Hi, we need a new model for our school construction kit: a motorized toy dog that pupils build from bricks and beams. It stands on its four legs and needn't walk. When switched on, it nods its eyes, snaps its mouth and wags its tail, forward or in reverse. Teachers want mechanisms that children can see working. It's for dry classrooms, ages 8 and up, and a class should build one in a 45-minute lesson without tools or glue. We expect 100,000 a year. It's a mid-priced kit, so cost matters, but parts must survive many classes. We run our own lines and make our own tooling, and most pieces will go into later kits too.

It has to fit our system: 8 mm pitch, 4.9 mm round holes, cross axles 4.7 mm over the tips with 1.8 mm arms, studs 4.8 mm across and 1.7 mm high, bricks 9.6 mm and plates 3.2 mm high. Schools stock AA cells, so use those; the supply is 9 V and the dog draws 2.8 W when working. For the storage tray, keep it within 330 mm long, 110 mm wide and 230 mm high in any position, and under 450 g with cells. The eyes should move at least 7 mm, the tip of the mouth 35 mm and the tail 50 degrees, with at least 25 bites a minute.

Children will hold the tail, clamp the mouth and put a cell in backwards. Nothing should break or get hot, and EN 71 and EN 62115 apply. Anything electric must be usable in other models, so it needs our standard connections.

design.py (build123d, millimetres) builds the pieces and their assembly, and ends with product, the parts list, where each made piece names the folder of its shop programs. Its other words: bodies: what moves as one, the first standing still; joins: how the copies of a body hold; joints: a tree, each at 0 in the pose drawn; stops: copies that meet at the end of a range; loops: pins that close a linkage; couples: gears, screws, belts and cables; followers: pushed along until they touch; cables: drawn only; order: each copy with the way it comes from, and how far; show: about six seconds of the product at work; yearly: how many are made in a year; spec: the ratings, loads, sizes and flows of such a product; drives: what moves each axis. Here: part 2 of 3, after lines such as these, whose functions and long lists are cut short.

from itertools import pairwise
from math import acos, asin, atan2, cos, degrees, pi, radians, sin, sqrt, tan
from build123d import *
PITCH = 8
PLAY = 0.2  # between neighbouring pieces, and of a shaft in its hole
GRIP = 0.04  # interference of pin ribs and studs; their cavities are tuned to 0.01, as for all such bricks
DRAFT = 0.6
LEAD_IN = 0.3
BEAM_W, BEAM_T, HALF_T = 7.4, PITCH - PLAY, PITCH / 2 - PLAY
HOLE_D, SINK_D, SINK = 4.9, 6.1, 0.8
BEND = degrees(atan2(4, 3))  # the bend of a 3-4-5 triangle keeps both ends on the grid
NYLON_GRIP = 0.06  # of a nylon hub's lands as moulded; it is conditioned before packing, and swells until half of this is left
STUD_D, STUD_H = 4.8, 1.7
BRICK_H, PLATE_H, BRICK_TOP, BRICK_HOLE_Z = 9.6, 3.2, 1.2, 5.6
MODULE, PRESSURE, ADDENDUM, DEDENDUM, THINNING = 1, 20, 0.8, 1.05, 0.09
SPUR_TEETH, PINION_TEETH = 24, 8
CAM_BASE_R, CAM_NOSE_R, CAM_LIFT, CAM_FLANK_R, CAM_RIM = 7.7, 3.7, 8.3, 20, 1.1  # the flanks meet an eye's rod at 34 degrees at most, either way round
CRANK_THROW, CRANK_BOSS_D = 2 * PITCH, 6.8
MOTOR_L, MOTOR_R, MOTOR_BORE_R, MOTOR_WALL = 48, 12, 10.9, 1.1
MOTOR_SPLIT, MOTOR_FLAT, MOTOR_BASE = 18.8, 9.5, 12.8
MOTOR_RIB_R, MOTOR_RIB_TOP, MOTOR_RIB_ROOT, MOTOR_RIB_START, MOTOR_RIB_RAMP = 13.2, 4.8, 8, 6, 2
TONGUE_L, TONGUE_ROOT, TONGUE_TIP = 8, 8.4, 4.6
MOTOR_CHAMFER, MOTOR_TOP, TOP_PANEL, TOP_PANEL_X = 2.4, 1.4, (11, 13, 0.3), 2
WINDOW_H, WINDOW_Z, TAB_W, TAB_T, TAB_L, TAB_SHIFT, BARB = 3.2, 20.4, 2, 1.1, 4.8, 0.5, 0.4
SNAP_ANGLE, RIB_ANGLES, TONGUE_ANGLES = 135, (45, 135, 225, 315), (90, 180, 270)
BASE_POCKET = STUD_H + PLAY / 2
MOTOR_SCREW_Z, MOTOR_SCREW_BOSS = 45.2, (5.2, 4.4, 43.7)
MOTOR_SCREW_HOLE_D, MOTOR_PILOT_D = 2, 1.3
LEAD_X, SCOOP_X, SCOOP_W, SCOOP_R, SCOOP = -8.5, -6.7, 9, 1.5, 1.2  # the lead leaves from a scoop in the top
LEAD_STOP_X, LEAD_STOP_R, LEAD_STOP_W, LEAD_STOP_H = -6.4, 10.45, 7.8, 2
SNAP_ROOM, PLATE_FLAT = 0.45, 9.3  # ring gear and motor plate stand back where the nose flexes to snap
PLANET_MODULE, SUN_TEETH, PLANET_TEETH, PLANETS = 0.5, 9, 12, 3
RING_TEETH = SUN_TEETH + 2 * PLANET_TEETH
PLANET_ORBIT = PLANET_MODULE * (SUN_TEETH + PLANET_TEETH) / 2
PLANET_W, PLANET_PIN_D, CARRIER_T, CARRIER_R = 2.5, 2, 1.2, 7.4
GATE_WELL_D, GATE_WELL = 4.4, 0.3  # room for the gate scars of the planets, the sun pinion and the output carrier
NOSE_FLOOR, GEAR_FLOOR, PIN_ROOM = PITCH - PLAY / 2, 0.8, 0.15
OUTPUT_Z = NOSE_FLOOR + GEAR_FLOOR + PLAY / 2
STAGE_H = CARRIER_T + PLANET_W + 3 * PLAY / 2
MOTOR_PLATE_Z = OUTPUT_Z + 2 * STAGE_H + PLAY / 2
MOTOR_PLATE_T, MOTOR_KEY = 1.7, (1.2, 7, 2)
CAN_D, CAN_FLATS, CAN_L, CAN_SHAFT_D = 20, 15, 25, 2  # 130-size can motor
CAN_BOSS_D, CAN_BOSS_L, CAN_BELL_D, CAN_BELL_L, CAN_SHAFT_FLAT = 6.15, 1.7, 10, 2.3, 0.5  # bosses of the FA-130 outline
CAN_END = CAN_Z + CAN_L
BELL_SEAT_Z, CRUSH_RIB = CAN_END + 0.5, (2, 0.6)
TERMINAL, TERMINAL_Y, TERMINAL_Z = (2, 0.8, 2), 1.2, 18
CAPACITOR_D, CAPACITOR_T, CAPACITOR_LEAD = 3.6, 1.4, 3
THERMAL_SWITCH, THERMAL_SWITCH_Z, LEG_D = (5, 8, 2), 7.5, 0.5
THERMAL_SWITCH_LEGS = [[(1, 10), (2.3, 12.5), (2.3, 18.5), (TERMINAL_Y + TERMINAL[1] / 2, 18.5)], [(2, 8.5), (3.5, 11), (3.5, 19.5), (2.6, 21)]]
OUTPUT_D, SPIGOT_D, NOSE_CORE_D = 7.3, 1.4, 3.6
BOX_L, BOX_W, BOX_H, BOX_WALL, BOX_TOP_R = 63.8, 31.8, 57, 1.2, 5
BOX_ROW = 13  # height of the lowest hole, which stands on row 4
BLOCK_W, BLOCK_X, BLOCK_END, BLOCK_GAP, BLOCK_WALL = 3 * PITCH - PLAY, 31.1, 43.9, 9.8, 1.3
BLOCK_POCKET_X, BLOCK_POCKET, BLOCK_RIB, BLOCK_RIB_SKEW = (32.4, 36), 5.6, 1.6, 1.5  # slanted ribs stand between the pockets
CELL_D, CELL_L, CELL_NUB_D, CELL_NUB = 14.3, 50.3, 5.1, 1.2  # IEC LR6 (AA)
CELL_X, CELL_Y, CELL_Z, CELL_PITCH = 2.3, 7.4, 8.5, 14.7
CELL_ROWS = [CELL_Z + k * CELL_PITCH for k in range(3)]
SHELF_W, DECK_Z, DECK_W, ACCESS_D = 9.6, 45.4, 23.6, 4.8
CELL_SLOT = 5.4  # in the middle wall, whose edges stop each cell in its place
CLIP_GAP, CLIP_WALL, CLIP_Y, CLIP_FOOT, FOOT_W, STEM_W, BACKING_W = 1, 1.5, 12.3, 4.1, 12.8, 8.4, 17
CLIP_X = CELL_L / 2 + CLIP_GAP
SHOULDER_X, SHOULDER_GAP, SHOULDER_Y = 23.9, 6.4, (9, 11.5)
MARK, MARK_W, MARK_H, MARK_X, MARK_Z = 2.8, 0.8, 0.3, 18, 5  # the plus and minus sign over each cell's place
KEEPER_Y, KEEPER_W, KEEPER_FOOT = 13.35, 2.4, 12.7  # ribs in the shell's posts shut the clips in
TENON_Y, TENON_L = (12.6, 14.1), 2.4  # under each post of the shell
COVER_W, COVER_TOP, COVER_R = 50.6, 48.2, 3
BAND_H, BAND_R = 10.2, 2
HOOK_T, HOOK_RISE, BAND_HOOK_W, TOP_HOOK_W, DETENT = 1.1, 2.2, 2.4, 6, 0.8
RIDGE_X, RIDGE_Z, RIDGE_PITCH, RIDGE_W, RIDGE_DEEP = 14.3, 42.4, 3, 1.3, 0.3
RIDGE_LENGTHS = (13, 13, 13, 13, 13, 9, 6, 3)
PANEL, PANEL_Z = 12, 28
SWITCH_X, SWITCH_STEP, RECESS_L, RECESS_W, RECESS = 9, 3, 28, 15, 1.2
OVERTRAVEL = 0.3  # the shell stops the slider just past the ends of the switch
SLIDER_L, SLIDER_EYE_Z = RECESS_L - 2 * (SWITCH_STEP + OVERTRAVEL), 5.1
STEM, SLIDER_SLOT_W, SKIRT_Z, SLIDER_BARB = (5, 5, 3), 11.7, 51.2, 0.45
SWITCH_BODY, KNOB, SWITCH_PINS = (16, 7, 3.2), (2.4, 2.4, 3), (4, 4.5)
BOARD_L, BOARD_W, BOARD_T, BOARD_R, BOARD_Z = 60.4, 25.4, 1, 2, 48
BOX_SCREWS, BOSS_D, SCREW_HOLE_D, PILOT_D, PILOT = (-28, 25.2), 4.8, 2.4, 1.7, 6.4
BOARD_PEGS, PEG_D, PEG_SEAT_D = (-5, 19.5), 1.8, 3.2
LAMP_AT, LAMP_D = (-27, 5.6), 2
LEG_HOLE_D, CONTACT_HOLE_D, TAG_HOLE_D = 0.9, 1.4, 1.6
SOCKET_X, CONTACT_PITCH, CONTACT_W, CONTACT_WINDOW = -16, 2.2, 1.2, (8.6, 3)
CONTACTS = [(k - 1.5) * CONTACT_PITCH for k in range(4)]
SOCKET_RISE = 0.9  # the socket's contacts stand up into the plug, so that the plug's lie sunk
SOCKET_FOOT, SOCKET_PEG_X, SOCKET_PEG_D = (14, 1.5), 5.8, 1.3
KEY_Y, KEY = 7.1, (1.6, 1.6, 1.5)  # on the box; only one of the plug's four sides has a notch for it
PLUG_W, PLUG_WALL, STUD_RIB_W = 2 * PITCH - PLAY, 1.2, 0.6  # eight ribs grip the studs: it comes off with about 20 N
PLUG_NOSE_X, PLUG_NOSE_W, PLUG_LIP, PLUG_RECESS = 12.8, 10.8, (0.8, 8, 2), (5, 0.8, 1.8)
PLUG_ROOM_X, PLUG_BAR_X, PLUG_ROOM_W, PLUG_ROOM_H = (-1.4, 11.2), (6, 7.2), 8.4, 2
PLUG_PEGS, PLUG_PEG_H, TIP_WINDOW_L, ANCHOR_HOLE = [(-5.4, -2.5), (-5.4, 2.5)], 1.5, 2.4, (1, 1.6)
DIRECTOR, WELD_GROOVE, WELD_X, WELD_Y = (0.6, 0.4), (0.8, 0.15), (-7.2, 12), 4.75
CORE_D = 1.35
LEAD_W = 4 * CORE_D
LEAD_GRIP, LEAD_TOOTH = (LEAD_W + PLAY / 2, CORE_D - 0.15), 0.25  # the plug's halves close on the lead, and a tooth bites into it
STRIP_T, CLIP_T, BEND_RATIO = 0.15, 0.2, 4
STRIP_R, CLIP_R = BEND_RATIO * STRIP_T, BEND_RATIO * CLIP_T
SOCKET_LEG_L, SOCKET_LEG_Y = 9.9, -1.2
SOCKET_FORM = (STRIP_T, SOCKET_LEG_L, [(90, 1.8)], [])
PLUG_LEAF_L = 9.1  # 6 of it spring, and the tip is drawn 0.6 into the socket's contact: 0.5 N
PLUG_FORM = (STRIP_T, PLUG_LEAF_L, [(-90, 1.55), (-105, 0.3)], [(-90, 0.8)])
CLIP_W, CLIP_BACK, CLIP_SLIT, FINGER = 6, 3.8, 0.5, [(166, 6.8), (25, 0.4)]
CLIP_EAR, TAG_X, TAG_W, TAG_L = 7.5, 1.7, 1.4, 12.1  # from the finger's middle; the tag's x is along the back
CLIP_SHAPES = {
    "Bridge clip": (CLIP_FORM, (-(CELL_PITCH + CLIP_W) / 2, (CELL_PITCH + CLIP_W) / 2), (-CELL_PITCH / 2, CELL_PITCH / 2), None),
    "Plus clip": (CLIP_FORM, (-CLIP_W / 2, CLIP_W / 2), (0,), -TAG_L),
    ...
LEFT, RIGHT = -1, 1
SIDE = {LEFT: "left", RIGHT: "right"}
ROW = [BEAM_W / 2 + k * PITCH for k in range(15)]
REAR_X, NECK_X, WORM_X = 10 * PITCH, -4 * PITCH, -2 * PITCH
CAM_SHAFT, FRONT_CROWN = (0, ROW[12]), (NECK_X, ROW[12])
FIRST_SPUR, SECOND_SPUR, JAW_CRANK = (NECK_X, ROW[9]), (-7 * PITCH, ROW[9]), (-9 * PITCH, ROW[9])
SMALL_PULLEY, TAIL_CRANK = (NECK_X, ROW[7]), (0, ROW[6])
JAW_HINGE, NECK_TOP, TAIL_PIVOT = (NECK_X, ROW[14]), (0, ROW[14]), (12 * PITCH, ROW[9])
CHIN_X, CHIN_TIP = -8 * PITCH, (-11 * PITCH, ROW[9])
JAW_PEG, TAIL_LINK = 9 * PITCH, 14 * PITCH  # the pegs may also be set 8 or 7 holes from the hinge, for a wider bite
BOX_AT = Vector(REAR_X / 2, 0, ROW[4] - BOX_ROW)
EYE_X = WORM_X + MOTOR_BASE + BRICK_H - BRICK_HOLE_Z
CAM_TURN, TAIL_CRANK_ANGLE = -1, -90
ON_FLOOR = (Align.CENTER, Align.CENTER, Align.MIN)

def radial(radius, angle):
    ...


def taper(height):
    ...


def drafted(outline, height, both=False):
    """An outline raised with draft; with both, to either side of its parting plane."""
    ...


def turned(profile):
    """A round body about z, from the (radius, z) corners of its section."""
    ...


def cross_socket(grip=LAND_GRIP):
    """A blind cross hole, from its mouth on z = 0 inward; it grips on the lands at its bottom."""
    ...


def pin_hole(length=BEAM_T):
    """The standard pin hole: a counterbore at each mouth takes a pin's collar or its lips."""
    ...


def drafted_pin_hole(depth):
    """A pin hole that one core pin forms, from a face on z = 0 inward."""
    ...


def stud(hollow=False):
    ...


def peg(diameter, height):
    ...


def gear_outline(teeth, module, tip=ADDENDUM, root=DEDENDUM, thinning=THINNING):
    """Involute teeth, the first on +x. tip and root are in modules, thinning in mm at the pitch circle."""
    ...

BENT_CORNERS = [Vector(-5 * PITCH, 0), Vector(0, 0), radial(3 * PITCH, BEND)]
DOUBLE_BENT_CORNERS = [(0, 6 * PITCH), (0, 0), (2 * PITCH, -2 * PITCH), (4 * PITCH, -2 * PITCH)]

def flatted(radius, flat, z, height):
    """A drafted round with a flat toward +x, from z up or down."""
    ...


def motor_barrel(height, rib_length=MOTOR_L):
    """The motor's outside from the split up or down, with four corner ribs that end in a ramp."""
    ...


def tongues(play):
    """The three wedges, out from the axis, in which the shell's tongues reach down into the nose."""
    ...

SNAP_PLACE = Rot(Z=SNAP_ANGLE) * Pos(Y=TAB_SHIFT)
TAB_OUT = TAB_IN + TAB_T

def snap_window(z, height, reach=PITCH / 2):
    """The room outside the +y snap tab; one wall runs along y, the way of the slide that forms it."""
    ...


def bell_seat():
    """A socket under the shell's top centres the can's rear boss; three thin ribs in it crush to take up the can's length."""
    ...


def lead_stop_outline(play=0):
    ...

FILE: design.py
def make_motor_shell():
    """Slides freely down the lead, before that has its plug, and closes over the lead's stop."""
    top, height, stop_seat = MOTOR_L - MOTOR_TOP, MOTOR_L - MOTOR_SPLIT, CAN_END + LEAD_STOP_H + PLAY / 2
    back = MOTOR_FLAT - PLAY / 2
    boss_x, boss_w, boss_z = MOTOR_SCREW_BOSS
    pad_x = MOTOR_FLAT + taper(MOTOR_SCREW_Z - NOSE_FLOOR)
    tongue_z = MOTOR_SPLIT - TONGUE_L
    with BuildSketch(Plane.XY.offset(MOTOR_SPLIT) * SNAP_PLACE) as channel:
        with Locations((TAB_OUT + PLAY / 4, 0)):
            Rectangle(3, TAB_W + 2 * PLAY, align=(Align.MAX, Align.CENTER))
    with BuildPart() as part:
        add(turned([(MOTOR_BORE_R + taper(TONGUE_L), tongue_z), (MOTOR_R - taper(TONGUE_L), tongue_z), (MOTOR_R, MOTOR_SPLIT), (MOTOR_BORE_R, MOTOR_SPLIT)]))
        add(tongues(0), mode=Mode.INTERSECT)
        add(motor_barrel(height))
        add(turned([(MOTOR_RIB_R - MOTOR_CHAMFER, MOTOR_L), (MOTOR_RIB_R + 1, MOTOR_L - MOTOR_CHAMFER - 1), (MOTOR_RIB_R + 1, MOTOR_L)]), mode=Mode.SUBTRACT)
        add(flatted(MOTOR_BORE_R, back - MOTOR_WALL, MOTOR_SPLIT, top - MOTOR_SPLIT), mode=Mode.SUBTRACT)
        for cut in (drafted(channel.sketch, TAB_L + PLAY), snap_window(WINDOW_Z, WINDOW_H)):
            add([cut, cut.mirror(Plane.XZ)], mode=Mode.SUBTRACT)
        add(bell_seat())
        with Locations((boss_x, 0, boss_z)):
            Box(back - MOTOR_WALL / 2 - boss_x, boss_w, top - boss_z, align=(Align.MIN, Align.CENTER, Align.MIN))
        with Locations(Location((pad_x, 0, MOTOR_SCREW_Z), (0, -90, 0))):
            Cylinder(boss_w / 2 - LEAD_IN, MOTOR_WALL, align=ON_FLOOR)
            Cylinder(MOTOR_PILOT_D / 2, pad_x - boss_x - 1, align=ON_FLOOR, mode=Mode.SUBTRACT)
        with BuildSketch(Plane.XY.offset(BELL_SEAT_Z)):
            Circle(MOTOR_BORE_R)
            with Locations((SCOOP_X + MOTOR_WALL, 0)):
                Rectangle(MOTOR_R, SCOOP_W + 2 * MOTOR_WALL, align=(Align.MAX, Align.CENTER), mode=Mode.INTERSECT)
        extrude(amount=top - BELL_SEAT_Z)
        extrude(lead_stop_outline(PLAY / 2).moved(Pos(Z=CAN_END)), stop_seat - CAN_END, mode=Mode.SUBTRACT)
        with BuildSketch(Plane.XY.offset(MOTOR_L)):
            with Locations((SCOOP_X, 0)):
                RectangleRounded(MOTOR_R, SCOOP_W, SCOOP_R, align=(Align.MAX, Align.CENTER))
        extrude(amount=-SCOOP, mode=Mode.SUBTRACT)
        with BuildSketch(Plane.XY.offset(stop_seat + LEAD_IN)) as way:
            with Locations((LEAD_X, 0)):
                Rectangle(CORE_D + 2 * PLAY, LEAD_W + 2 * PLAY)
        extrude(amount=MOTOR_L - stop_seat, mode=Mode.SUBTRACT)
        extrude(way.sketch, -LEAD_IN, taper=-45, mode=Mode.SUBTRACT)
        with Locations((TOP_PANEL_X, 0, MOTOR_L)):
            Box(*TOP_PANEL, align=(Align.CENTER, Align.CENTER, Align.MAX), mode=Mode.SUBTRACT)
    return part.part


def planet_outline(teeth):
    return gear_outline(teeth, PLANET_MODULE, root=1, thinning=THINNING * 2 / 3)


def make_ring_gear():
    """Serves both stages. Its floor shuts the gears off from the nose's pin holes, and its flat keeps it from turning."""
    step_z, neck_r, teeth_z = MOTOR_SPLIT - TONGUE_L, MOTOR_BORE_R - SNAP_ROOM, OUTPUT_Z + CARRIER_T - PLAY / 2
    with BuildPart() as part:
        add(flatted(MOTOR_BORE_R - PLAY / 4, MOTOR_FLAT - PLAY / 4, NOSE_FLOOR, MOTOR_PLATE_Z - NOSE_FLOOR))
        add(turned([(0, 0), (MOTOR_R, 0), (MOTOR_R, step_z), (neck_r, step_z), (neck_r - PLAY / 2, MOTOR_PLATE_Z), (0, MOTOR_PLATE_Z)]), mode=Mode.INTERSECT)
        with BuildSketch(Plane.XY.offset(teeth_z)):
            add(gear_outline(RING_TEETH, PLANET_MODULE, tip=1, root=0.6, thinning=-THINNING * 2 / 3), rotation=180 / RING_TEETH)
        extrude(amount=MOTOR_PLATE_Z, mode=Mode.SUBTRACT)
        with Locations((0, 0, NOSE_FLOOR + GEAR_FLOOR)):
            Cylinder(CARRIER_R + PLAY + GATE_WELL, teeth_z, align=ON_FLOOR, mode=Mode.SUBTRACT)
        with Locations((0, 0, NOSE_FLOOR)), PolarLocations(PITCH, 4):
            Cylinder(SINK_D / 2, 2 * PIN_ROOM, mode=Mode.SUBTRACT)  # clears the tips of the pins that carry the motor
        Cylinder(OUTPUT_D / 2 + LEAD_IN, teeth_z, align=ON_FLOOR, mode=Mode.SUBTRACT)
    return part.part


def carrier():
    """A disc on z = 0 with a pin for each planet."""
    with BuildPart() as part:
        Cylinder(CARRIER_R, CARRIER_T, align=ON_FLOOR)
        with PolarLocations(PLANET_ORBIT, PLANETS):
            Cylinder(PLANET_PIN_D / 2, CARRIER_T + PLANET_W + PLAY / 2, align=ON_FLOOR)
        chamfer(part.edges().group_by(Axis.Z)[-1], LEAD_IN)
    return part.part


def make_output_carrier():
    with BuildSketch(Plane.XY.reverse()) as hub:
        Circle(OUTPUT_D / 2 + taper(OUTPUT_Z) / 2)
    with BuildPart() as part:
        add(drafted(hub.sketch, OUTPUT_Z - PLAY / 2))
        with Locations((0, 0, PLAY / 2 - OUTPUT_Z)):
            add(cross_socket(NYLON_GRIP), mode=Mode.SUBTRACT)
        add(carrier())
        Cylinder((SPIGOT_D + PLAY) / 2, CARRIER_T, align=ON_FLOOR, mode=Mode.SUBTRACT)
    return part.part


def make_sun_carrier():
    """The first stage's carrier, with the second stage's sun and a centring spigot under it."""
    with BuildPart() as part:
        add(carrier())
        extrude(planet_outline(SUN_TEETH), PLANET_W + PLAY, dir=(0, 0, -1))
        Cylinder(SPIGOT_D / 2, STAGE_H - PLAY / 2, align=(Align.CENTER, Align.CENTER, Align.MAX))
        chamfer(part.edges().sort_by(Axis.Z)[0], LEAD_IN)
    return part.part


def flatted_shaft(diameter):
    """The section of the can motor's shaft end, or of the hole that it drives."""
    with BuildSketch() as section:
        Circle(diameter / 2)
        with Locations((CAN_SHAFT_D / 2 - CAN_SHAFT_FLAT, 0)):
            Rectangle(diameter, diameter, align=(Align.MIN, Align.CENTER), mode=Mode.SUBTRACT)
    return section.sketch


def make_planet():
    with BuildPart() as part:
        extrude(planet_outline(PLANET_TEETH), PLANET_W, dir=(0, 0, 1))
        Cylinder((PLANET_PIN_D + PLAY) / 2, PLANET_W, align=ON_FLOOR, mode=Mode.SUBTRACT)
        with Locations((0, 0, PLANET_W)):
            Cylinder(GATE_WELL_D / 2, 2 * GATE_WELL, mode=Mode.SUBTRACT)
    return part.part


def make_sun_pinion():
    with BuildPart() as part:
        extrude(planet_outline(SUN_TEETH), PLANET_W - GATE_WELL, dir=(0, 0, 1))
        extrude(flatted_shaft(CAN_SHAFT_D - GRIP), PLANET_W, mode=Mode.SUBTRACT)
    return part.part


def make_motor_plate():
    """Closes the gear room, centres the can motor and holds it by a flat."""
    with BuildPart() as part:
        add(flatted(MOTOR_BORE_R - PLAY / 4, MOTOR_FLAT + PLAY / 4, 0, MOTOR_PLATE_T))
        with Locations((-CAN_FLATS / 2 - PLAY / 4, 0, MOTOR_PLATE_T)):
            Box(*MOTOR_KEY, align=(Align.MAX, Align.CENTER, Align.MIN))
        with PolarLocations(PLATE_FLAT, 2, start_angle=SNAP_ANGLE, angular_range=180):
            Box(PITCH, 2 * PITCH, 2 * MOTOR_PLATE_T, align=(Align.MIN, Align.CENTER, Align.CENTER), mode=Mode.SUBTRACT)
        Cylinder((CAN_BOSS_D + PLAY / 2) / 2, PITCH, mode=Mode.SUBTRACT)
    return part.part


def make_motor_can():
    with BuildPart() as part:
        Cylinder(CAN_D / 2, CAN_L, align=ON_FLOOR)
        Box(CAN_FLATS, CAN_D + 1, CAN_L, align=ON_FLOOR, mode=Mode.INTERSECT)
        Cylinder(CAN_BELL_D / 2, CAN_L + CAN_BELL_L, align=ON_FLOOR)
        Cylinder(CAN_BOSS_D / 2, 2 * CAN_BOSS_L)
        with Locations((-CAN_FLATS / 2, 0, TERMINAL_Z)), GridLocations(1, 2 * TERMINAL_Y, 1, 2):
            Box(*TERMINAL, align=(Align.MAX, Align.CENTER, Align.MIN))
        Cylinder((CAN_SHAFT_D + PLAY / 4) / 2, 2 * CAN_L, mode=Mode.SUBTRACT)
    return part.part


def make_motor_rotor():
    with BuildPart() as part:
        with Locations((0, 0, -MOTOR_PLATE_T - PLAY)):
            Cylinder(CAN_SHAFT_D / 2, CAN_L + MOTOR_PLATE_T, align=ON_FLOOR)
        extrude(flatted_shaft(CAN_SHAFT_D).moved(Pos(Z=-MOTOR_PLATE_T - PLAY)), -PLANET_W)
    return part.part


def make_capacitor():
    """A ceramic disc; its leads end on z = 0."""
    with BuildPart() as part:
        with Locations((0, 0, -CAPACITOR_LEAD)):
            Cylinder(CAPACITOR_D / 2, CAPACITOR_T, rotation=(0, 90, 0))
            with GridLocations(1, 2 * TERMINAL_Y, 1, 2):
                Cylinder(LEG_D / 2, CAPACITOR_LEAD, align=ON_FLOOR)
    return part.part


def make_thermal_switch():
    """A bimetal switch in an insulating sleeve. It lies on the can's flat, and so feels its heat; in the can's coordinates."""
    with BuildPart() as part:
        with BuildSketch(Plane.YZ.offset(-CAN_FLATS / 2)):
            with Locations((0, THERMAL_SWITCH_Z)):
                Rectangle(*THERMAL_SWITCH[:2])
        extrude(amount=-THERMAL_SWITCH[2])
        for leg in THERMAL_SWITCH_LEGS:
            with BuildLine() as path:
                FilletPolyline(*((LEAD_X, y, z) for y, z in leg), radius=LEG_D)
            with BuildSketch(Plane(path.wire() @ 0, z_dir=path.wire() % 0)):
                Circle(LEG_D / 2)
            sweep(path=path.wire())
    return part.part


def tapping_screw(diameter, length, head_d, head_h):
    """Pan head, cross recess; the shank points to -z."""
    head = [(0, head_h), (head_d / 3, head_h), (head_d / 2, 0.58 * head_h), (head_d / 2, 0)]
    shank = [(diameter / 2, 0), (diameter / 2, 0.8 * diameter - length), (0.09 * diameter, -length), (0, -length)]
    with BuildPart() as part:
        add(turned(head + shank))
        with Locations((0, 0, head_h)), PolarLocations(0, 2, angular_range=180):
            Box(diameter, diameter / 5, head_h, mode=Mode.SUBTRACT)
    return part.part


def make_motor_screw():
    return tapping_screw(1.7, 5, 3.2, 1.41)


def make_box_screw():
    return tapping_screw(2.2, 9.5, 4.2, 1.83)


# ---------------------------------------------------------------- battery box: its underside on z = 0

BOX_HOLES = [BOX_ROW + k * PITCH for k in range(5)]
BLOCK_Z = (BOX_HOLES[0] - BEAM_T / 2, BOX_HOLES[-1] + BEAM_T / 2)
SHELVES = [(a + b) / 2 for a, b in pairwise(CELL_ROWS)]
CLIP_WALLS = {end: CELL_X + end * (CLIP_X + CLIP_WALL / 2) for end in (-1, 1)}
# The poles take turns, so that all six cells lie in series. Each cell: side, height, and the end at which its plus pole lies
CELLS = [(side, z, side * (-1) ** k) for side in SIDE for k, z in enumerate(CELL_ROWS)]
# Each clip: piece, side, end and height
CLIPS = [("Link clip", RIGHT, 1, CELL_ROWS[0]), ("End clip", LEFT, 1, CELL_ROWS[0]), ("Plus clip", LEFT, -1, CELL_ROWS[2]), ("Minus clip", RIGHT, -1, CELL_ROWS[2])]
CLIPS += [("Bridge clip", side, end, z) for side in SIDE for end, z in zip((-1, 1), SHELVES)]
BACKING_X = 2 * CELL_X - BLOCK_X  # the wall behind the -x clips; the end block is that of the +x ones
TAG_HOLES = [(CLIP_WALLS[-1] - (CLIP_WALL + CLIP_T) / 2, side * (CLIP_Y - CLIP_BACK + TAG_X)) for side in SIDE]
FLOOR_T, SCREW_SEAT = BOX_WALL + PLAY / 2, DECK_Z + PLAY / 2
SWITCH_LEGS = [(SWITCH_X + i * SWITCH_PINS[0], j * SWITCH_PINS[1] / 2) for j in (-1, 1) for i in (-1, 0, 1)]
SOCKET_BLOCK = ((CONTACT_WINDOW[1] - PLAY - STRIP_T) / 2 - SOCKET_LEG_Y, BOX_H + SOCKET_RISE - STRIP_T - BOARD_Z - BOARD_T)
SOCKET_LEGS = [(SOCKET_X + x, SOCKET_LEG_Y) for x in CONTACTS]
SOCKET_BLOCK_Y = SOCKET_LEG_Y + (STRIP_T + SOCKET_BLOCK[0]) / 2
PEG_HOLES = {PEG_D + PLAY: [(x, 0) for x in BOARD_PEGS], SOCKET_PEG_D + PLAY / 2: [(SOCKET_X + end * SOCKET_PEG_X, SOCKET_BLOCK_Y) for end in (-1, 1)]}


def web(x0, x1, z0, z1, width):
    """A wall of the cell carrier, drafted to both sides of y = 0."""
    with BuildSketch(Plane.XZ) as outline:
        with Locations(((x0 + x1) / 2, (z0 + z1) / 2)):
            Rectangle(abs(x1 - x0), z1 - z0)
    return drafted(outline.sketch, width / 2, both=True)


def belly(inset, length):
    """The box's section, with the lower corners that wrap round the bottom cells, drawn out along x."""
    with BuildPart() as body:
        with BuildSketch(Plane.YZ) as section:
            with Locations((0, inset)):
                Rectangle(BOX_W - 2 * inset, 2 * BOX_H, align=(Align.CENTER, Align.MIN))
            fillet(section.vertices().group_by(Axis.Y)[0], CELL_Z - inset)
        extrude(amount=length / 2, both=True)
    return body.part


def block_end_cores():
    """What is cored out of the +x block's end face: three recesses and four pin holes."""
    face = Plane((BLOCK_END, 0, 0), x_dir=(0, -1, 0), z_dir=(-1, 0, 0))
    with BuildPart() as cores:
        with BuildSketch(face):
            with Locations((0, BOX_HOLES[2])):
                Rectangle(BLOCK_GAP, 3 * PITCH - PLAY)
            with Locations((0, BOX_HOLES[0]), (0, BOX_HOLES[-1])):
                Rectangle(BEAM_T, BEAM_T - 2 * BLOCK_WALL)
        extrude(amount=BLOCK_END - BLOCK_X - BLOCK_WALL, taper=DRAFT)
        with Locations(face), Locations((0, BOX_HOLES[2])), GridLocations(2 * PITCH, 4 * PITCH, 2, 2):
            add(drafted_pin_hole(PITCH))
    return cores.part


def mortises(length):
    """Two notches in the top of the +x end plate take the tenons of the shell's posts, and hold them against the covers' hooks."""
    inner, outer = TENON_Y[0] - LEAD_IN, TENON_Y[1] + PLAY / 2
    with BuildPart() as notches:
        with Locations((BLOCK_X, 0, BAND_H - TENON_L - PLAY)), GridLocations(1, inner + outer, 1, 2):
            Box(length, outer - inner, TENON_L + PLAY, align=(Align.MIN, Align.CENTER, Align.MIN))
    return notches.part


def end_block():
    """The block at the +x end of the box: three pin holes in each cheek, four in the end face, and cored between them."""
    cheek = Plane.ZX.offset(-BLOCK_W / 2)
    (near, far), low, high = BLOCK_POCKET_X, BLOCK_Z[0] + BOX_WALL, BLOCK_Z[1] - BOX_WALL
    with BuildPart() as block:
        add(web(BLOCK_X, BLOCK_X + BLOCK_WALL, -1, BAND_H - PLAY / 2, BOX_W + 1))
        add(belly(0, 2 * BOX_L), mode=Mode.INTERSECT)
        add(mortises(PITCH), mode=Mode.SUBTRACT)
        add(web(BLOCK_X, BLOCK_END, *BLOCK_Z, BLOCK_W))
        split(bisect_by=Plane.XZ)
        with BuildSketch(cheek):
            Polygon((low, near), (high, near), (high, far), (low, far), align=None)
            for k, (a, b) in enumerate(pairwise(BOX_HOLES)):
                z, skew, half = (a + b) / 2, BLOCK_RIB_SKEW * (-1) ** k, BLOCK_RIB / 2
                Polygon((z - skew - half, near), (z - skew + half, near), (z + skew + half, far), (z + skew - half, far), align=None, mode=Mode.SUBTRACT)
        extrude(amount=BLOCK_POCKET, taper=DRAFT, mode=Mode.SUBTRACT)
        with Locations(cheek), Locations(*((z, REAR_X / 2) for z in BOX_HOLES[1:-1])):
            add(drafted_pin_hole(PITCH), mode=Mode.SUBTRACT)
        mirror(about=Plane.XZ)
        add(block_end_cores(), mode=Mode.SUBTRACT)
    return block.part


def screw_way():
    """The room for a screw and its driver, up through floor and shelves to a seat under the deck."""
    with BuildSketch() as mouth:
        RegularPolygon(ACCESS_D / 2 + taper(SCREW_SEAT), 8, major_radius=False, rotation=22.5)
    return drafted(mouth.sketch, SCREW_SEAT)


def cell_keys(side, z, plus):
    """What keys one cell: two ramped shoulders that keep a reversed cell off the plus clip, and a raised sign at each end."""
    straight, foot = SHOULDER_Y
    x = CELL_X + plus * SHOULDER_X
    with BuildPart() as keys:
        with BuildSketch(Plane.XZ):
            with Locations(((x + CLIP_WALLS[plus]) / 2, z)), GridLocations(1, SHOULDER_GAP + BOX_WALL, 1, 2):
                Rectangle(abs(CLIP_WALLS[plus] - x), BOX_WALL)
        extrude(amount=-side * foot, taper=DRAFT)
        with BuildSketch():
            Polygon((x, side * straight), (CELL_X + plus * CLIP_X, side * foot), (x, side * foot), align=None)
        extrude(amount=BOX_H, both=True, mode=Mode.SUBTRACT)
        with BuildSketch(Plane.XZ):
            with Locations((CELL_X - MARK_X, z + MARK_Z), (CELL_X + MARK_X, z + MARK_Z)):
                Rectangle(MARK, MARK_W)
            with Locations((CELL_X + plus * MARK_X, z + MARK_Z)):
                Rectangle(MARK_W, MARK)
        extrude(amount=-side * (BOX_WALL / 2 + MARK_H))
    return keys.part

def make_cell_carrier():
    """The box's frame: floor, slotted middle wall, shelves and deck between two contact walls, and a block of pin holes at each end."""
    edge, reach, deck_top = CLIP_Y + CLIP_R + CLIP_T, BLOCK_X + LEAD_IN, DECK_Z + BOX_WALL
    root, walls = CLIP_WALL / 2 + taper(edge), CLIP_WALLS.values()
    levels = [BOX_WALL / 2, *(z + way * CELL_SLOT / 2 for z in CELL_ROWS for way in (-1, 1)), DECK_Z + PLAY]
    with BuildPart() as part:
        add([web(x - root, x + root, CLIP_FOOT, DECK_Z + BOX_WALL / 2, 2 * edge) for x in walls])
        add(belly(BOX_WALL + PLAY, BOX_L), mode=Mode.INTERSECT)
        add(web(-reach, reach, 0, FLOOR_T, 2 * CELL_Y - PLAY))
        add(web(-reach, reach, DECK_Z, deck_top, DECK_W))
        for end, x in CLIP_WALLS.items():
            add(web(x - end * root, end * reach, BOX_WALL / 2, CLIP_FOOT + PLAY, FOOT_W))
        add(web(-reach, CLIP_WALLS[-1], CLIP_FOOT, DECK_Z + PLAY, STEM_W))
        add(web(CLIP_WALLS[1], reach, CELL_ROWS[0] + CLIP_EAR + LEAD_IN, DECK_Z + PLAY, STEM_W))  # the link clip passes under this stem
        add(web(BACKING_X - BOX_WALL, BACKING_X, CLIP_FOOT - PLAY, DECK_Z + LEAD_IN, BACKING_W))
        for piece, side, end, z in CLIPS:
            low, high = CLIP_SHAPES[piece][1]
            with Locations((CLIP_WALLS[end], side * (CLIP_Y + PLAY / 2 + 1), z - end * side * (low + high) / 2)):
                Box(CLIP_WALL + 2 * PLAY, 2, high - low + PLAY, mode=Mode.SUBTRACT)  # a notch keeps each clip at its height
        add([web(*walls, z - BOX_WALL / 2, z + BOX_WALL / 2, SHELF_W) for z in SHELVES])
        add([web(*walls, low, high, BOX_WALL) for low, high in zip(levels[::2], levels[1::2])])
        for cell in CELLS:
            add(cell_keys(*cell))
        with Locations(*((x, 0, DECK_Z + BOX_WALL / 2) for x in BOX_SCREWS)):
            Cylinder(BOSS_D / 2, BOARD_Z - DECK_Z - BOX_WALL / 2, align=ON_FLOOR)
            Cylinder(SCREW_HOLE_D / 2, PITCH, mode=Mode.SUBTRACT)
        with Locations(*((x, 0, BOARD_Z) for x in BOARD_PEGS)):
            Cylinder(PEG_SEAT_D / 2, BOARD_Z - DECK_Z - BOX_WALL / 2, align=(Align.CENTER, Align.CENTER, Align.MAX))
            add(peg(PEG_D, 2 * BOARD_T))
        with Locations(*((x, 0) for x in BOX_SCREWS)):
            add(screw_way(), mode=Mode.SUBTRACT)
        with Locations(*((x + CLIP_T / 2, y * (1 + TAG_W / 2 / abs(y)), DECK_Z) for x, y in TAG_HOLES)):
            Box(TAG_W, 2 * TAG_W + 2 * PLAY, 3 * BOX_WALL, align=(Align.MAX, Align.CENTER, Align.CENTER), mode=Mode.SUBTRACT)
        with PolarLocations(0, 2):
            add(end_block())
    return part.part


def hood(inset):
    with BuildSketch(Plane.XY.offset(BAND_H)) as plan:
        Rectangle(BOX_L - 2 * inset, BOX_W - 2 * inset)
    with BuildPart() as body:
        add(drafted(plan.sketch, BOX_H - BAND_H - inset))
        fillet(body.edges().filter_by(Axis.X).group_by(Axis.Z)[-1], BOX_TOP_R - inset)
    return body.part


def cover_window(play):
    """A cover's outline in x and z: the band along the bottom blends into the upright part."""
    half, band_x, band_z = COVER_W / 2 - play, BLOCK_X - play, BAND_H - play
    foot, top = half + taper(COVER_TOP - BAND_H), COVER_TOP - play
    with BuildSketch(Plane.XZ) as outline:
        upright = [(CELL_X + foot, band_z), (CELL_X + half, top), (CELL_X - half, top), (CELL_X - foot, band_z)]
        Polygon((-band_x, band_z), (-band_x, 0), (band_x, 0), (band_x, band_z), *upright, align=None)
        fillet(outline.vertices().group_by(Axis.Y)[-1], COVER_R - play)
        fillet(outline.vertices().group_by(Axis.Y)[1].sort_by(Axis.X)[1:3], BAND_R + play)
    return outline.sketch


def block_windows():
    half, top = (BLOCK_W + PLAY) / 2, BLOCK_Z[1] + PLAY
    with BuildSketch(Plane.YZ) as outline:
        Polygon((-half - taper(top), 0), (half + taper(top), 0), (half, top), (-half, top), align=None)
    return outline.sketch


def keepers():
    """A rib down each of the shell's four posts: it stiffens the post, and stands just outside the clips' folds."""
    top = BOX_H - BOX_WALL
    spans = [(CLIP_WALLS[-1] - KEEPER_W / 2, KEEPER_W), (CLIP_WALLS[1] - KEEPER_W / 2, 2 * KEEPER_W)]
    with BuildPart() as ribs:
        with BuildSketch(Plane.XY.offset(top)):
            for x, width in spans:
                with Locations((x, KEEPER_Y)):
                    Rectangle(width, PITCH / 2, align=(Align.MIN, Align.MIN))
        extrude(amount=KEEPER_FOOT - top, taper=DRAFT)
        mirror(about=Plane.XZ)
        add(hood(BOX_WALL / 2), mode=Mode.INTERSECT)
    return ribs.part


def make_box_shell():
    """The hood over the carrier, on four tenoned posts, with the keyed stud socket, the slider's recess and the lamp's hole."""
    ceiling, slot_l = BOX_H - BOX_WALL, STEM[0] + 2 * (SWITCH_STEP + OVERTRAVEL + PLAY)
    with BuildPart() as part:
        add(hood(0))
        add(hood(BOX_WALL), mode=Mode.SUBTRACT)
        add(keepers())
        extrude(cover_window(0), BOX_W, both=True, mode=Mode.SUBTRACT)
        extrude(block_windows(), BOX_L, both=True, mode=Mode.SUBTRACT)
        with BuildSketch(Plane.XY.offset(BAND_H)):
            with GridLocations(BOX_L - BOX_WALL, sum(TENON_Y), 2, 2):
                Rectangle(BOX_WALL, TENON_Y[1] - TENON_Y[0])
        extrude(amount=-TENON_L, taper=DRAFT)
        chamfer(part.edges().group_by(Axis.Z)[0].filter_by(Axis.X), LEAD_IN)
        with Locations((SWITCH_X, 0, ceiling)):
            Box(RECESS_L + 2 * BOX_WALL, RECESS_W + 2 * BOX_WALL, 2 * RECESS)
            Box(RECESS_L, RECESS_W, RECESS + BOX_WALL, align=ON_FLOOR, mode=Mode.SUBTRACT)
            Box(slot_l, SLIDER_SLOT_W, PITCH, mode=Mode.SUBTRACT)
        with BuildSketch(Plane.XY.offset(ceiling - RECESS)):
            with Locations((SWITCH_X, 0)), GridLocations(1, SLIDER_SLOT_W + BOX_WALL, 1, 2):
                Rectangle(slot_l, BOX_WALL)
        extrude(amount=SKIRT_Z - ceiling + RECESS, taper=DRAFT)  # the slider's barbs run under these two skirts
        with BuildSketch(Plane.XY.offset(ceiling)):
            with Locations((BOX_SCREWS[0], 0)):
                Rectangle(BOX_L / 2 - BOX_WALL + BOX_SCREWS[0], BOSS_D - 2 * LEAD_IN, align=(Align.MAX, Align.CENTER))
        extrude(amount=BOARD_Z + BOARD_T - ceiling, taper=DRAFT)
        with Locations(*((x, 0, BOARD_Z + BOARD_T) for x in BOX_SCREWS)):
            Cone(BOSS_D / 2 - PLAY / 2, BOSS_D / 2, ceiling - BOARD_Z - BOARD_T, align=ON_FLOOR)
            Cylinder(PILOT_D / 2, PILOT, align=ON_FLOOR, mode=Mode.SUBTRACT)
        with Locations((SOCKET_X, 0, BOX_H)):
            Box(*CONTACT_WINDOW, 2 * BOX_WALL, mode=Mode.SUBTRACT)
            with GridLocations(PITCH, PITCH, 2, 2):
                add(stud())
            with Locations((0, KEY_Y)):
                Box(*KEY, align=ON_FLOOR)
        with BuildSketch(Plane.XY.offset(ceiling + 2 * LEAD_IN)):
            with Locations((SOCKET_X, 0)):
                Rectangle(*CONTACT_WINDOW)
        extrude(amount=-2 * LEAD_IN, taper=-45, mode=Mode.SUBTRACT)
        with Locations((*LAMP_AT, BOX_H)):
            Cylinder(LAMP_D / 2, 2 * BOX_WALL, mode=Mode.SUBTRACT)
    return part.part


BAND_HOOK_X = BOX_L / 2 - BOX_WALL - PLAY - BAND_HOOK_W / 2


def cover_hooks():
    """Where the left cover's hooks stand: x, their outer face's y, the edge that they rise behind, and their width."""
    inner = BOX_W / 2 - BOX_WALL - PLAY / 2
    band = [(end * BAND_HOOK_X, -inner, BAND_H, BAND_HOOK_W) for end in (-1, 1)]
    return band + [(CELL_X + end * RIDGE_X, taper(COVER_TOP - BAND_H) - inner, COVER_TOP, TOP_HOOK_W) for end in (-1, 1)]


def make_left_cover():
    """Slides up with four hooks behind the shell, until two noses click over the carrier's floor. A thumb slides it down again."""
    lip = -CELL_Y - PLAY / 2
    crest, crest_z = lip + PLAY + DETENT, FLOOR_T + DETENT
    with BuildPart() as hollow:
        add(belly(BOX_WALL, BOX_L))
        for x, y, z, width in cover_hooks():
            with Locations((x, y, z)):
                Box(width, BOX_WALL, 2 * HOOK_RISE, align=(Align.CENTER, Align.MAX, Align.CENTER), mode=Mode.SUBTRACT)
    with BuildPart() as part:
        extrude(cover_window(PLAY), BOX_W, both=True)
        add(hollow.part, mode=Mode.SUBTRACT)
        split(bisect_by=Plane.XZ.offset(-lip))
        with BuildSketch(Plane.YZ.offset(-BAND_HOOK_X), Plane.YZ.offset(BAND_HOOK_X)):
            nose = [(lip, BOX_WALL - PLAY / 2), (crest, crest_z), (crest, crest_z + PLAY), (lip, crest_z + 1)]
            Polygon((-BOX_W / 2, BOX_WALL - PLAY / 2), *nose, (-BOX_W / 2, crest_z + 1 + PLAY), align=None)
        extrude(amount=BAND_HOOK_W / 2, both=True)
        add(belly(0, BOX_L), mode=Mode.INTERSECT)
        for x, y, z, width in cover_hooks():
            with BuildSketch(Plane.YZ.offset(x)):
                root, back, neck, tip = (BOX_WALL - BOX_W) / 2, y + HOOK_T, z - PLAY, z + HOOK_RISE
                blade = [(back, tip), (y + LEAD_IN, tip), (y, tip - 2 * LEAD_IN), (y, neck)]
                Polygon((root, neck - 2 * HOOK_T), (back, neck - 2 * HOOK_T), *blade, (root, neck), align=None)
            extrude(amount=width / 2, both=True)
        with BuildSketch(Plane.XZ.offset(BOX_W / 2)):
            for k, length in enumerate(RIDGE_LENGTHS):
                with Locations((CELL_X, RIDGE_Z - k * RIDGE_PITCH)), GridLocations(2 * RIDGE_X, 1, 2, 1):
                    SlotOverall(length, RIDGE_W)
            with Locations((CELL_X, PANEL_Z)):
                Rectangle(PANEL, PANEL)
        extrude(amount=-RIDGE_DEEP, mode=Mode.SUBTRACT)
    return part.part


def make_right_cover():
    with BuildPart() as part:
        add(make_left_cover())
        mirror(about=Plane.XZ, mode=Mode.REPLACE)
    return part.part


SLIDER_Z = BOX_H - RECESS + PLAY / 2


def make_slider():
    """Its plate lies on z = 0 in the shell's recess; the stem fits on the switch's knob, and two barbed legs keep it in."""
    leg_y, catch = SLIDER_SLOT_W / 2 - PLAY * 3 / 4, SKIRT_Z - PLAY - SLIDER_Z
    barb_y, foot = SLIDER_SLOT_W / 2 + SLIDER_BARB, catch - BOX_WALL
    with BuildPart() as part:
        Box(SLIDER_L, RECESS_W - 2 * PLAY, RECESS + PLAY, align=ON_FLOOR)
        with BuildSketch(Plane.XZ):
            with Locations((0, SLIDER_EYE_Z)):
                Circle(BEAM_W / 2)
            Polygon((-BEAM_W / 2 - PLAY, PLAY), (BEAM_W / 2 + PLAY, PLAY), (BEAM_W / 2, SLIDER_EYE_Z), (-BEAM_W / 2, SLIDER_EYE_Z), align=None)
        extrude(amount=BEAM_T / 2, both=True)
        with Locations(Location((0, 0, SLIDER_EYE_Z), (90, 0, 0))):
            add(pin_hole(), mode=Mode.SUBTRACT)
        Box(*STEM, align=(Align.CENTER, Align.CENTER, Align.MAX))
        with BuildSketch():
            with GridLocations(1, 2 * leg_y - BOX_WALL, 1, 2):
                Rectangle(STEM[0], BOX_WALL)
        extrude(amount=foot, taper=DRAFT)
        with BuildSketch(Plane.YZ):
            Polygon((leg_y - PLAY, foot), (barb_y, catch - PLAY), (barb_y, catch), (leg_y - PLAY, catch), align=None)
            mirror(about=Plane.YZ)
        extrude(amount=STEM[0] / 2 - PLAY, both=True)
        with Locations((0, 0, -STEM[2])):
            Box(KNOB[0] - GRIP, KNOB[1] - GRIP, KNOB[2] - PLAY, align=ON_FLOOR, mode=Mode.SUBTRACT)
    return part.part


def make_switch_board():
    holes = {SCREW_HOLE_D: [(x, 0) for x in BOX_SCREWS], LEG_HOLE_D: SWITCH_LEGS, CONTACT_HOLE_D: SOCKET_LEGS, TAG_HOLE_D: TAG_HOLES}
    with BuildPart() as part:
        with BuildSketch():
            RectangleRounded(BOARD_L, BOARD_W, BOARD_R)
            for diameter, spots in [*holes.items(), *PEG_HOLES.items()]:
                with Locations(*spots):
                    Circle(diameter / 2, mode=Mode.SUBTRACT)
        extrude(amount=BOARD_T)
    return part.part


def make_switch_body():
    with BuildPart() as part:
        Box(*SWITCH_BODY, align=ON_FLOOR)
        with Locations((0, 0, SWITCH_BODY[2])):
            Box(KNOB[0] + 2 * SWITCH_STEP, KNOB[1] + PLAY / 2, SWITCH_BODY[2], mode=Mode.SUBTRACT)
        with GridLocations(*SWITCH_PINS, 3, 2):
            Cylinder(LEG_HOLE_D / 2 - PLAY / 2, 2 * BOARD_T, align=(Align.CENTER, Align.CENTER, Align.MAX))
    return part.part


def make_switch_knob():
    with BuildPart() as part:
        with Locations((0, 0, SWITCH_BODY[2] / 2)):
            Box(KNOB[0], KNOB[1], KNOB[2] + SWITCH_BODY[2] / 2, align=ON_FLOOR)
    return part.part


def make_socket_block():
    """Pegged on the board, it stands up through the shell's window; the socket's contacts lie on it and can't be pushed in."""
    (foot_l, foot_h), thick = SOCKET_FOOT, SOCKET_BLOCK[0]
    with BuildPart() as part:
        Box(CONTACT_WINDOW[0] - PLAY, *SOCKET_BLOCK, align=ON_FLOOR)
        chamfer(part.edges().group_by(Axis.Z)[-1], STRIP_R * 2 / 3)
        Box(foot_l, thick, foot_h, align=ON_FLOOR)
        with GridLocations(2 * SOCKET_PEG_X, 1, 2, 1):
            add(peg(SOCKET_PEG_D, BOARD_T + LEAD_IN), rotation=(180, 0, 0))
    return part.part


def make_aa_cell():
    r, shoulder = CELL_D / 2, CELL_L - CELL_NUB
    return turned([(0, 0), (r - 0.4, 0), (r, 0.5), (r, shoulder - 0.5), (r - 0.4, shoulder), (CELL_NUB_D / 2, shoulder), (CELL_NUB_D / 2, CELL_L), (0, CELL_L)])


# ---------------------------------------------------------------- contacts and plug


def formed(form, width):
    """A bent strip: the flat that stays runs along +x with its underside on z = 0, and a positive angle folds up."""
    thick, base, *chains = form
    with BuildPart() as part:
        Box(base, width, thick, align=(Align.MIN, Align.CENTER, Align.MIN))
        for x, way, chain in zip((base, 0), (1, -1), chains):
            end = Plane((x, 0, thick / 2), x_dir=(0, way, 0), z_dir=(way, 0, 0))
            for angle, flat in chain:
                up = 1 if angle > 0 else -1
                fold = Axis(end.origin + end.y_dir * up * (BEND_RATIO + 0.5) * thick, end.x_dir * -up)
                with BuildSketch(end):
                    Rectangle(width, thick)
                revolve(axis=fold, revolution_arc=abs(angle))
                arm, ahead = (vector.rotate(Axis.Y, -way * angle) for vector in (end.origin - fold.position, end.z_dir))
                end = Plane(fold.position + arm, x_dir=end.x_dir, z_dir=ahead)
                with BuildSketch(end):
                    Rectangle(width, thick)
                extrude(amount=flat)
                end = end.offset(flat)
    return part.part


def clip(form, edges, fingers, tag):
    """A back with a heel, folded over the edge of a contact wall, and a finger for each cell."""
    low, high = edges
    finger_root = Plane((CLIP_BACK, 0, CLIP_T + CLIP_R)).rotated((0, -FINGER[0][0], 0))
    with BuildPart() as part:
        with Locations((0, (low + high) / 2)):
            add(formed(form, high - low))
        with BuildSketch(finger_root):
            with Locations((CLIP_SLIT, 0)):
                Rectangle(2 * PITCH, 4 * PITCH, align=(Align.MIN, Align.CENTER))
            with Locations(*((0, y) for y in fingers)):
                Rectangle(6 * PITCH, CLIP_W, mode=Mode.SUBTRACT)
        extrude(amount=-2 * CLIP_R, mode=Mode.SUBTRACT)
        if tag:
            with Locations((TAG_X, tag / 2)):
                Box(TAG_W, abs(tag), CLIP_T, align=ON_FLOOR)
    return part.part


def make_bridge_clip():
    """Two fingers on one back: joins two cells in series."""
    return clip(*CLIP_SHAPES["Bridge clip"])


def make_plus_clip():
    """Its tag is soldered in the board, far from the finger and from the plastic."""
    return clip(*CLIP_SHAPES["Plus clip"])


def make_minus_clip():
    return clip(*CLIP_SHAPES["Minus clip"])


def make_link_clip():
    """Joins the right row of cells to the left: the end clip presses on its long heel as hard as on its own cell."""
    return clip(*CLIP_SHAPES["Link clip"])


def make_end_clip():
    return clip(*CLIP_SHAPES["End clip"])


def make_socket_contact():
    return formed(SOCKET_FORM, CONTACT_W)


def make_plug_contact():
    """From x = 0: an anchor that is pressed into the base, the tail for a core, the part under the cap's bar, the spring and its curled tip."""
    return formed(PLUG_FORM, CONTACT_W)


def plug_outline():
    with BuildSketch() as plan:
        Rectangle(PLUG_W, PLUG_W)
        Rectangle(PLUG_NOSE_X, PLUG_NOSE_W, align=(Align.MIN, Align.CENTER))
    return plan.sketch


def weld_seams(section):
    """A ridge of that section along each side of the plug's room, hanging from z = 0."""
    with BuildPart() as seams:
        with BuildSketch(Plane.YZ.offset(WELD_X[0])):
            with GridLocations(2 * WELD_Y, 1, 2, 1):
                Polygon(*section, align=None)
        extrude(amount=WELD_X[1] - WELD_X[0])
    return seams.part


FLASH_TRAP = [(-WELD_GROOVE[0] / 2, 0), (-WELD_GROOVE[0] / 2, -WELD_GROOVE[1]), (WELD_GROOVE[0] / 2, -WELD_GROOVE[1]), (WELD_GROOVE[0] / 2, 0)]
ENERGY_DIRECTOR = [(-DIRECTOR[0] / 2, 0), (0, -DIRECTOR[1]), (DIRECTOR[0] / 2, 0)]


def make_plug_base():
    """Hollow below like a plate, with two ribs for each stud and a notch for the box's key. The lead leaves by the nose, toward +x."""
    inside, rib_face = PLUG_W - 2 * PLUG_WALL, (PITCH + STUD_D - GRIP) / 2
    with BuildPart() as part:
        add(drafted(plug_outline(), PLATE_H))
        with Locations((PLUG_NOSE_X, 0)):
            Box(2 * PLUG_LIP[0], *PLUG_LIP[1:], align=ON_FLOOR)
        with BuildSketch():
            Rectangle(inside, inside)
            with PolarLocations(rib_face, 4), GridLocations(1, PITCH, 1, 2):
                Rectangle(PLUG_WALL, STUD_RIB_W, align=(Align.MIN, Align.CENTER), mode=Mode.SUBTRACT)
            with Locations((-KEY_Y, 0)):
                Rectangle(2 * KEY[1], KEY[0] + 2 * PLAY)
        extrude(amount=BASE_POCKET, mode=Mode.SUBTRACT)
        with Locations((0, 0, BASE_POCKET)), GridLocations(PITCH, PITCH, 2, 2):
            Cylinder(STUD_D / 4, 2 * GATE_WELL, mode=Mode.SUBTRACT)  # room for the gate scar on a stud
        with Locations(*((0, y, PLATE_H) for y in CONTACTS)):
            Box(TIP_WINDOW_L, CONTACT_W + PLAY / 2, 2 * PLATE_H, mode=Mode.SUBTRACT)
            with Locations((PLUG_LEAF_L, 0)):
                Box(ANCHOR_HOLE[0], CONTACT_W - GRIP, ANCHOR_HOLE[1], align=(Align.MIN, Align.CENTER, Align.MAX), mode=Mode.SUBTRACT)
        with Locations((0, 0, PLATE_H)):
            add(weld_seams(FLASH_TRAP), mode=Mode.SUBTRACT)
            with Locations(*PLUG_PEGS):
                add(peg(PEG_D, PLUG_PEG_H))
    return part.part


def make_plug_cap():
    """As moulded: its two energy directors are drawn into the base, where they melt.

    A bar across its room clamps each contact between tail and spring, and the nose clamps the lead.
    The studs on top take bricks only: no contacts for a second plug
    """
    (back, front), (bar_back, bar_front) = PLUG_ROOM_X, PLUG_BAR_X
    tooth_x, from_x = (front + PLUG_NOSE_X) / 2, (Align.MIN, Align.CENTER, Align.MIN)
    with BuildPart() as part:
        add(drafted(plug_outline(), PLATE_H))
        for start, end, height in ((back, bar_back, PLUG_ROOM_H), (bar_back, bar_front, STRIP_T - GRIP), (bar_front, front, PLUG_ROOM_H)):
            with Locations((start, 0)):
                Box(end - start, PLUG_ROOM_W, height, align=from_x, mode=Mode.SUBTRACT)
        with Locations((front, 0)):
            Box(PITCH, *LEAD_GRIP, align=from_x, mode=Mode.SUBTRACT)
        with BuildSketch(Plane.XZ):
            with Locations((tooth_x, LEAD_GRIP[1])):
                Polygon((-2 * LEAD_TOOTH, 0), (0, -LEAD_TOOTH), (2 * LEAD_TOOTH, 0), align=None)
        extrude(amount=LEAD_GRIP[0] / 2, both=True)
        with GridLocations(1, PLUG_W - PLUG_RECESS[1], 1, 2):
            Box(*PLUG_RECESS, align=ON_FLOOR, mode=Mode.SUBTRACT)
        with Locations(*PLUG_PEGS):
            Cylinder((PEG_D + PLAY / 2) / 2, PLUG_PEG_H + LEAD_IN, align=ON_FLOOR, mode=Mode.SUBTRACT)
        add(weld_seams(ENERGY_DIRECTOR))
        with Locations((0, 0, PLATE_H)), GridLocations(PITCH, PITCH, 2, 2):
            add(stud(hollow=True))
    return part.part




def meet(a, reach_a, b, reach_b, turn):
    """The pin that lies reach_a from a and reach_b from b; turn picks one of the two."""
    way = Vector(b) - Vector(a)
    opening = acos((reach_a**2 + way.length**2 - reach_b**2) / (2 * reach_a * way.length))
    return Vector(a) + radial(reach_a, heading(way) + turn * degrees(opening))


def heading(way):
    return degrees(atan2(way.Y, way.X))


STEP_UP = SPUR_TEETH / PINION_TEETH
HALF_TOOTH = 180 / SPUR_TEETH
WORM_TURN = SPUR_TEETH * CAM_TURN
JAW_CRANK_ANGLE = 180 - 180 / PINION_TEETH + STEP_UP * CAM_TURN
LINK_PIN = radial(2 * PITCH, BEND) - BENT_CORNERS[0]  # from the jaw link's peg to its crank pin
JAW_CRANK_PIN = Vector(JAW_CRANK) + radial(CRANK_THROW, JAW_CRANK_ANGLE)
JAW_PEG_AT = meet(JAW_HINGE, JAW_PEG, JAW_CRANK_PIN, LINK_PIN.length, -1)
JAW_LIFT = 180 - heading(JAW_PEG_AT - Vector(JAW_HINGE))
JAW_LINK_ANGLE = heading(JAW_CRANK_PIN - JAW_PEG_AT) - heading(LINK_PIN)
TAIL_ARM = Vector(DOUBLE_BENT_CORNERS[-1])
TAIL_CRANK_PIN = Vector(TAIL_CRANK) + radial(CRANK_THROW, TAIL_CRANK_ANGLE)
TAIL_PIN = meet(TAIL_PIVOT, TAIL_ARM.length, TAIL_CRANK_PIN, TAIL_LINK, 1)
TAIL_ANGLE = heading(TAIL_PIN - Vector(TAIL_PIVOT)) - heading(TAIL_ARM)
ROD_FOOT = CAM_SHAFT[1] + CAM_BASE_R + CAM_LIFT
EYE = (EYE_X, ROD_FOOT + 5 * PITCH - PLAY + PITCH / 2)

# ---------------------------------------------------------------- where each copy goes, what holds it, and in which order

places, bodies, joins, order = {}, {"frame": []}, [], []
UP, DOWN, FRONT, BACK = (0, 0, 1), (0, 0, -1), (-1, 0, 0), (1, 0, 0)


def across(at, y, angle=0, facing=LEFT):
    """The place of a piece whose z points to the side named, at (x, z) and turned by angle as seen from the left."""
    x, z = tuple(at)[:2]
    return Pos(x, y, z) * Rot(X=90) * Rot(Z=angle) * Rot(X=180 * (facing == RIGHT))


def put(piece, place, way=None, body="frame", steps=order, travel=12 * PITCH, **holds):
    """Adds a copy, which comes from that way (or side); holds lists, for each kind of join, the copies that it is joined to."""
    places.setdefault(piece, []).append(place)
    copy = f"{piece}-{len(places[piece])}"
    bodies.setdefault(body, []).append(copy)
    joins.extend([copy, other, kind] for kind, others in holds.items() for other in others)
    if steps is not None:
        steps.append({"put": [copy], **({"from": (0, way, 0) if way in SIDE else tuple(way), "travel": travel} if way else {})})
    return copy


def put_group(name, steps, way, into=order, travel=8 * PITCH):
    into.extend([{"group": name, "steps": steps}, {"put": ["@" + name], "from": tuple(way), "travel": travel}])


def lane(side, modules):
    return side * modules * PITCH


# Battery box
box = Pos(BOX_AT)
cell_carrier = put("Cell carrier", box)
on_wall = Rot(Y=-DRAFT) * Pos(-CLIP_BACK, 0, -CLIP_T)  # from where a clip's fold leaves the back of its wall
clips = {}  # each is sprung between two walls, the link and end clips against one another; the shell then shuts them all in
for piece, side, end, z in CLIPS:
    seat = Plane((CLIP_WALLS[end] + end * CLIP_WALL / 2, side * CLIP_Y, z), x_dir=(0, side, 0), z_dir=(-end, 0, 0))
    clips[piece] = put(piece, box * Location(seat) * on_wall, side)
board_steps = []
board = put("Switch board", box * Pos(Z=BOARD_Z), steps=board_steps, solder=[clips["Plus clip"], clips["Minus clip"]])
switch_at = box * Pos(SWITCH_X, 0, BOARD_Z + BOARD_T)
switch = put("Switch body", switch_at, steps=None, solder=[board])
knob = put("Switch knob", switch_at * Pos(X=SWITCH_STEP), body="slider", steps=None)
board_steps.append({"put": [switch, knob], "from": UP, "travel": PITCH})
put("Socket block", box * Pos(SOCKET_X, SOCKET_BLOCK_Y, BOARD_Z + BOARD_T), UP, steps=board_steps)
socket_tail = BOX_H + SOCKET_RISE - SOCKET_LEG_L - STRIP_R - STRIP_T
for x, y in SOCKET_LEGS:
    seat = Plane((x, y - STRIP_T / 2, socket_tail), x_dir=UP, z_dir=(0, 1, 0))
    put("Socket contact", box * Location(seat), UP, steps=board_steps, solder=[board])
put_group("board", board_steps, UP)
box_shell = put("Box shell", box, UP)
for x in BOX_SCREWS:
    put("Box screw", box * Pos(x, 0, SCREW_SEAT) * Rot(X=180), DOWN)
put("Slider", box * Pos(SWITCH_X + SWITCH_STEP, 0, SLIDER_Z), UP, "slider", press=[knob], snap=[box_shell])
for side, z, plus in CELLS:
    put("AA cell", box * Pos(CELL_X + plus * (SHOULDER_X + CELL_NUB - CELL_L), side * CELL_Y, z) * Rot(Y=90 * plus), side)
for side in SIDE:
    cover = put(f"{SIDE[side].title()} cover", box, steps=None, snap=[cell_carrier])
    order.append({"put": [cover], "path": [(0, 0, -HOOK_RISE - PLAY), (0, side * 2 * PITCH, 0)]})

# Pins in the box's end blocks, and the bush pins that stand between the legs
box_pins = {(side, x): [put("Pin", across((x, ROW[k]), lane(side, 1.5), 45), side, snap=[cell_carrier]) for k in (5, 7)] for side in SIDE for x in (0, REAR_X)}
legs, leg_pins, rails = {}, {}, {}
LEG = {0: ("Beam 15", ROW[0]), REAR_X: ("Beam 7", ROW[3])}


def put_leg(side, x, *holders):
    piece, z = LEG[x]
    legs[side, x] = put(piece, across((x, z), lane(side, 2), 90), side, snap=[*box_pins[side, x], *holders])


for x in LEG:
    put_leg(RIGHT, x)
    leg_pins[RIGHT, x] = put("Bush pin", across((x, ROW[9]), lane(RIGHT, 1.5), 0, RIGHT), LEFT, press=[legs[RIGHT, x]])
    tie = put("Axle 3", across((x, ROW[9]), 0), LEFT, press=[leg_pins[RIGHT, x]])
    leg_pins[LEFT, x] = put("Bush pin", across((x, ROW[9]), lane(LEFT, 1.5)), LEFT, press=[tie])

# The head is stacked from right to left: first the right wall, then the axles, what they carry, and the left wall
front_rails, braces, uprights, chin, supports, triangles = ({} for _ in range(6))
WORM_FOOT, WORM_TOP, BELLY = (WORM_X, ROW[10]), (WORM_X, ROW[14]), (-PITCH, ROW[6])


def put_rail(side):
    rails[side] = put("Beam 15", across((WORM_X, ROW[9]), lane(side, 3)), side, snap=[leg_pins[side, x] for x in LEG])


def put_front_rail(side, *holders):
    front_rails[side] = put("Beam 9", across(JAW_CRANK, lane(side, 2)), LEFT, snap=holders)


def put_rail_pins(side):
    for x in (WORM_X, -PITCH):
        put("Bush pin", across((x, ROW[9]), lane(side, 3.5), 45, -side), side, press=[rails[side]], snap=[front_rails[side]])


def put_chin_beam(side, *holders):
    chin[side] = put("L beam", across((CHIN_X, ROW[9]), lane(side, 1), 180, RIGHT), LEFT, snap=holders)


def put_upright(side):
    uprights[side] = put("Beam 9", across((NECK_X, ROW[6]), lane(side, 1), 90), LEFT)


def put_outer_wall(side):
    """The brace, the triangle and the pulley's support, each on its pins."""
    brace_pin = put("Axle pin", across((CHIN_X, ROW[10]), lane(side, 1.5), BEND, -side), side, snap=[chin[side]])
    braces[side] = put("Bent beam", across((NECK_X - PITCH, ROW[14]), lane(side, 2), BEND, RIGHT), side, press=[brace_pin])
    short_pins = [put("Short pin", across((NECK_X, ROW[k]), lane(side, 1.5), 30, side), side, snap=[uprights[side]]) for k in (10, 11)]
    triangles[side] = put("Triangle", across((NECK_X, ROW[10]), lane(side, 1.75)), side, snap=short_pins)
    support_pin = put("Pin", across((NECK_X, ROW[6]), lane(side, 1.5)), side, snap=[uprights[side]])
    supports[side] = put("L beam", across((NECK_X, ROW[6]), lane(side, 2)), side, snap=[support_pin])


def stub(at, side, way, *holders):
    return put("Axle 2", across(at, lane(side, 1.5)), way, press=holders)


def shaft(piece, at, angle, body):
    return put(piece, across(at, 0, angle), LEFT, body)


put_rail(RIGHT)
put_front_rail(RIGHT)
put_rail_pins(RIGHT)
put_chin_beam(RIGHT, put("Pin", across((CHIN_X, ROW[9]), lane(RIGHT, 1.5)), LEFT, snap=[front_rails[RIGHT]]))
first_spur_axle = shaft("Axle 5", FIRST_SPUR, CAM_TURN + 4 * HALF_TOOTH, "first spur")
put_upright(RIGHT)
put_outer_wall(RIGHT)
stubs = [stub(at, RIGHT, LEFT, holder[RIGHT]) for at, holder in ((WORM_FOOT, triangles), (BELLY, supports), (WORM_TOP, braces))]
hinge_axle = shaft("Axle 10", JAW_HINGE, 0, "frame")
neck_axle = shaft("Axle 5", NECK_TOP, 0, "frame")
chin_axle = put("Axle 4", across(CHIN_TIP, 0), LEFT, press=[chin[RIGHT]])
cam_axle = shaft("Axle 10", CAM_SHAFT, CAM_TURN, "cam shaft")
crown_axle = shaft("Axle 4", FRONT_CROWN, HALF_TOOTH - CAM_TURN, "front crown")
second_spur_axle = shaft("Axle 5", SECOND_SPUR, 3 * HALF_TOOTH - CAM_TURN, "second spur")
jaw_axle = shaft("Axle 8", JAW_CRANK, JAW_CRANK_ANGLE, "jaw crank")
pulley_axle = shaft("Axle 6", SMALL_PULLEY, -STEP_UP * CAM_TURN, "small pulleys")
tail_axle = shaft("Axle 8", TAIL_CRANK, TAIL_CRANK_ANGLE, "tail crank")
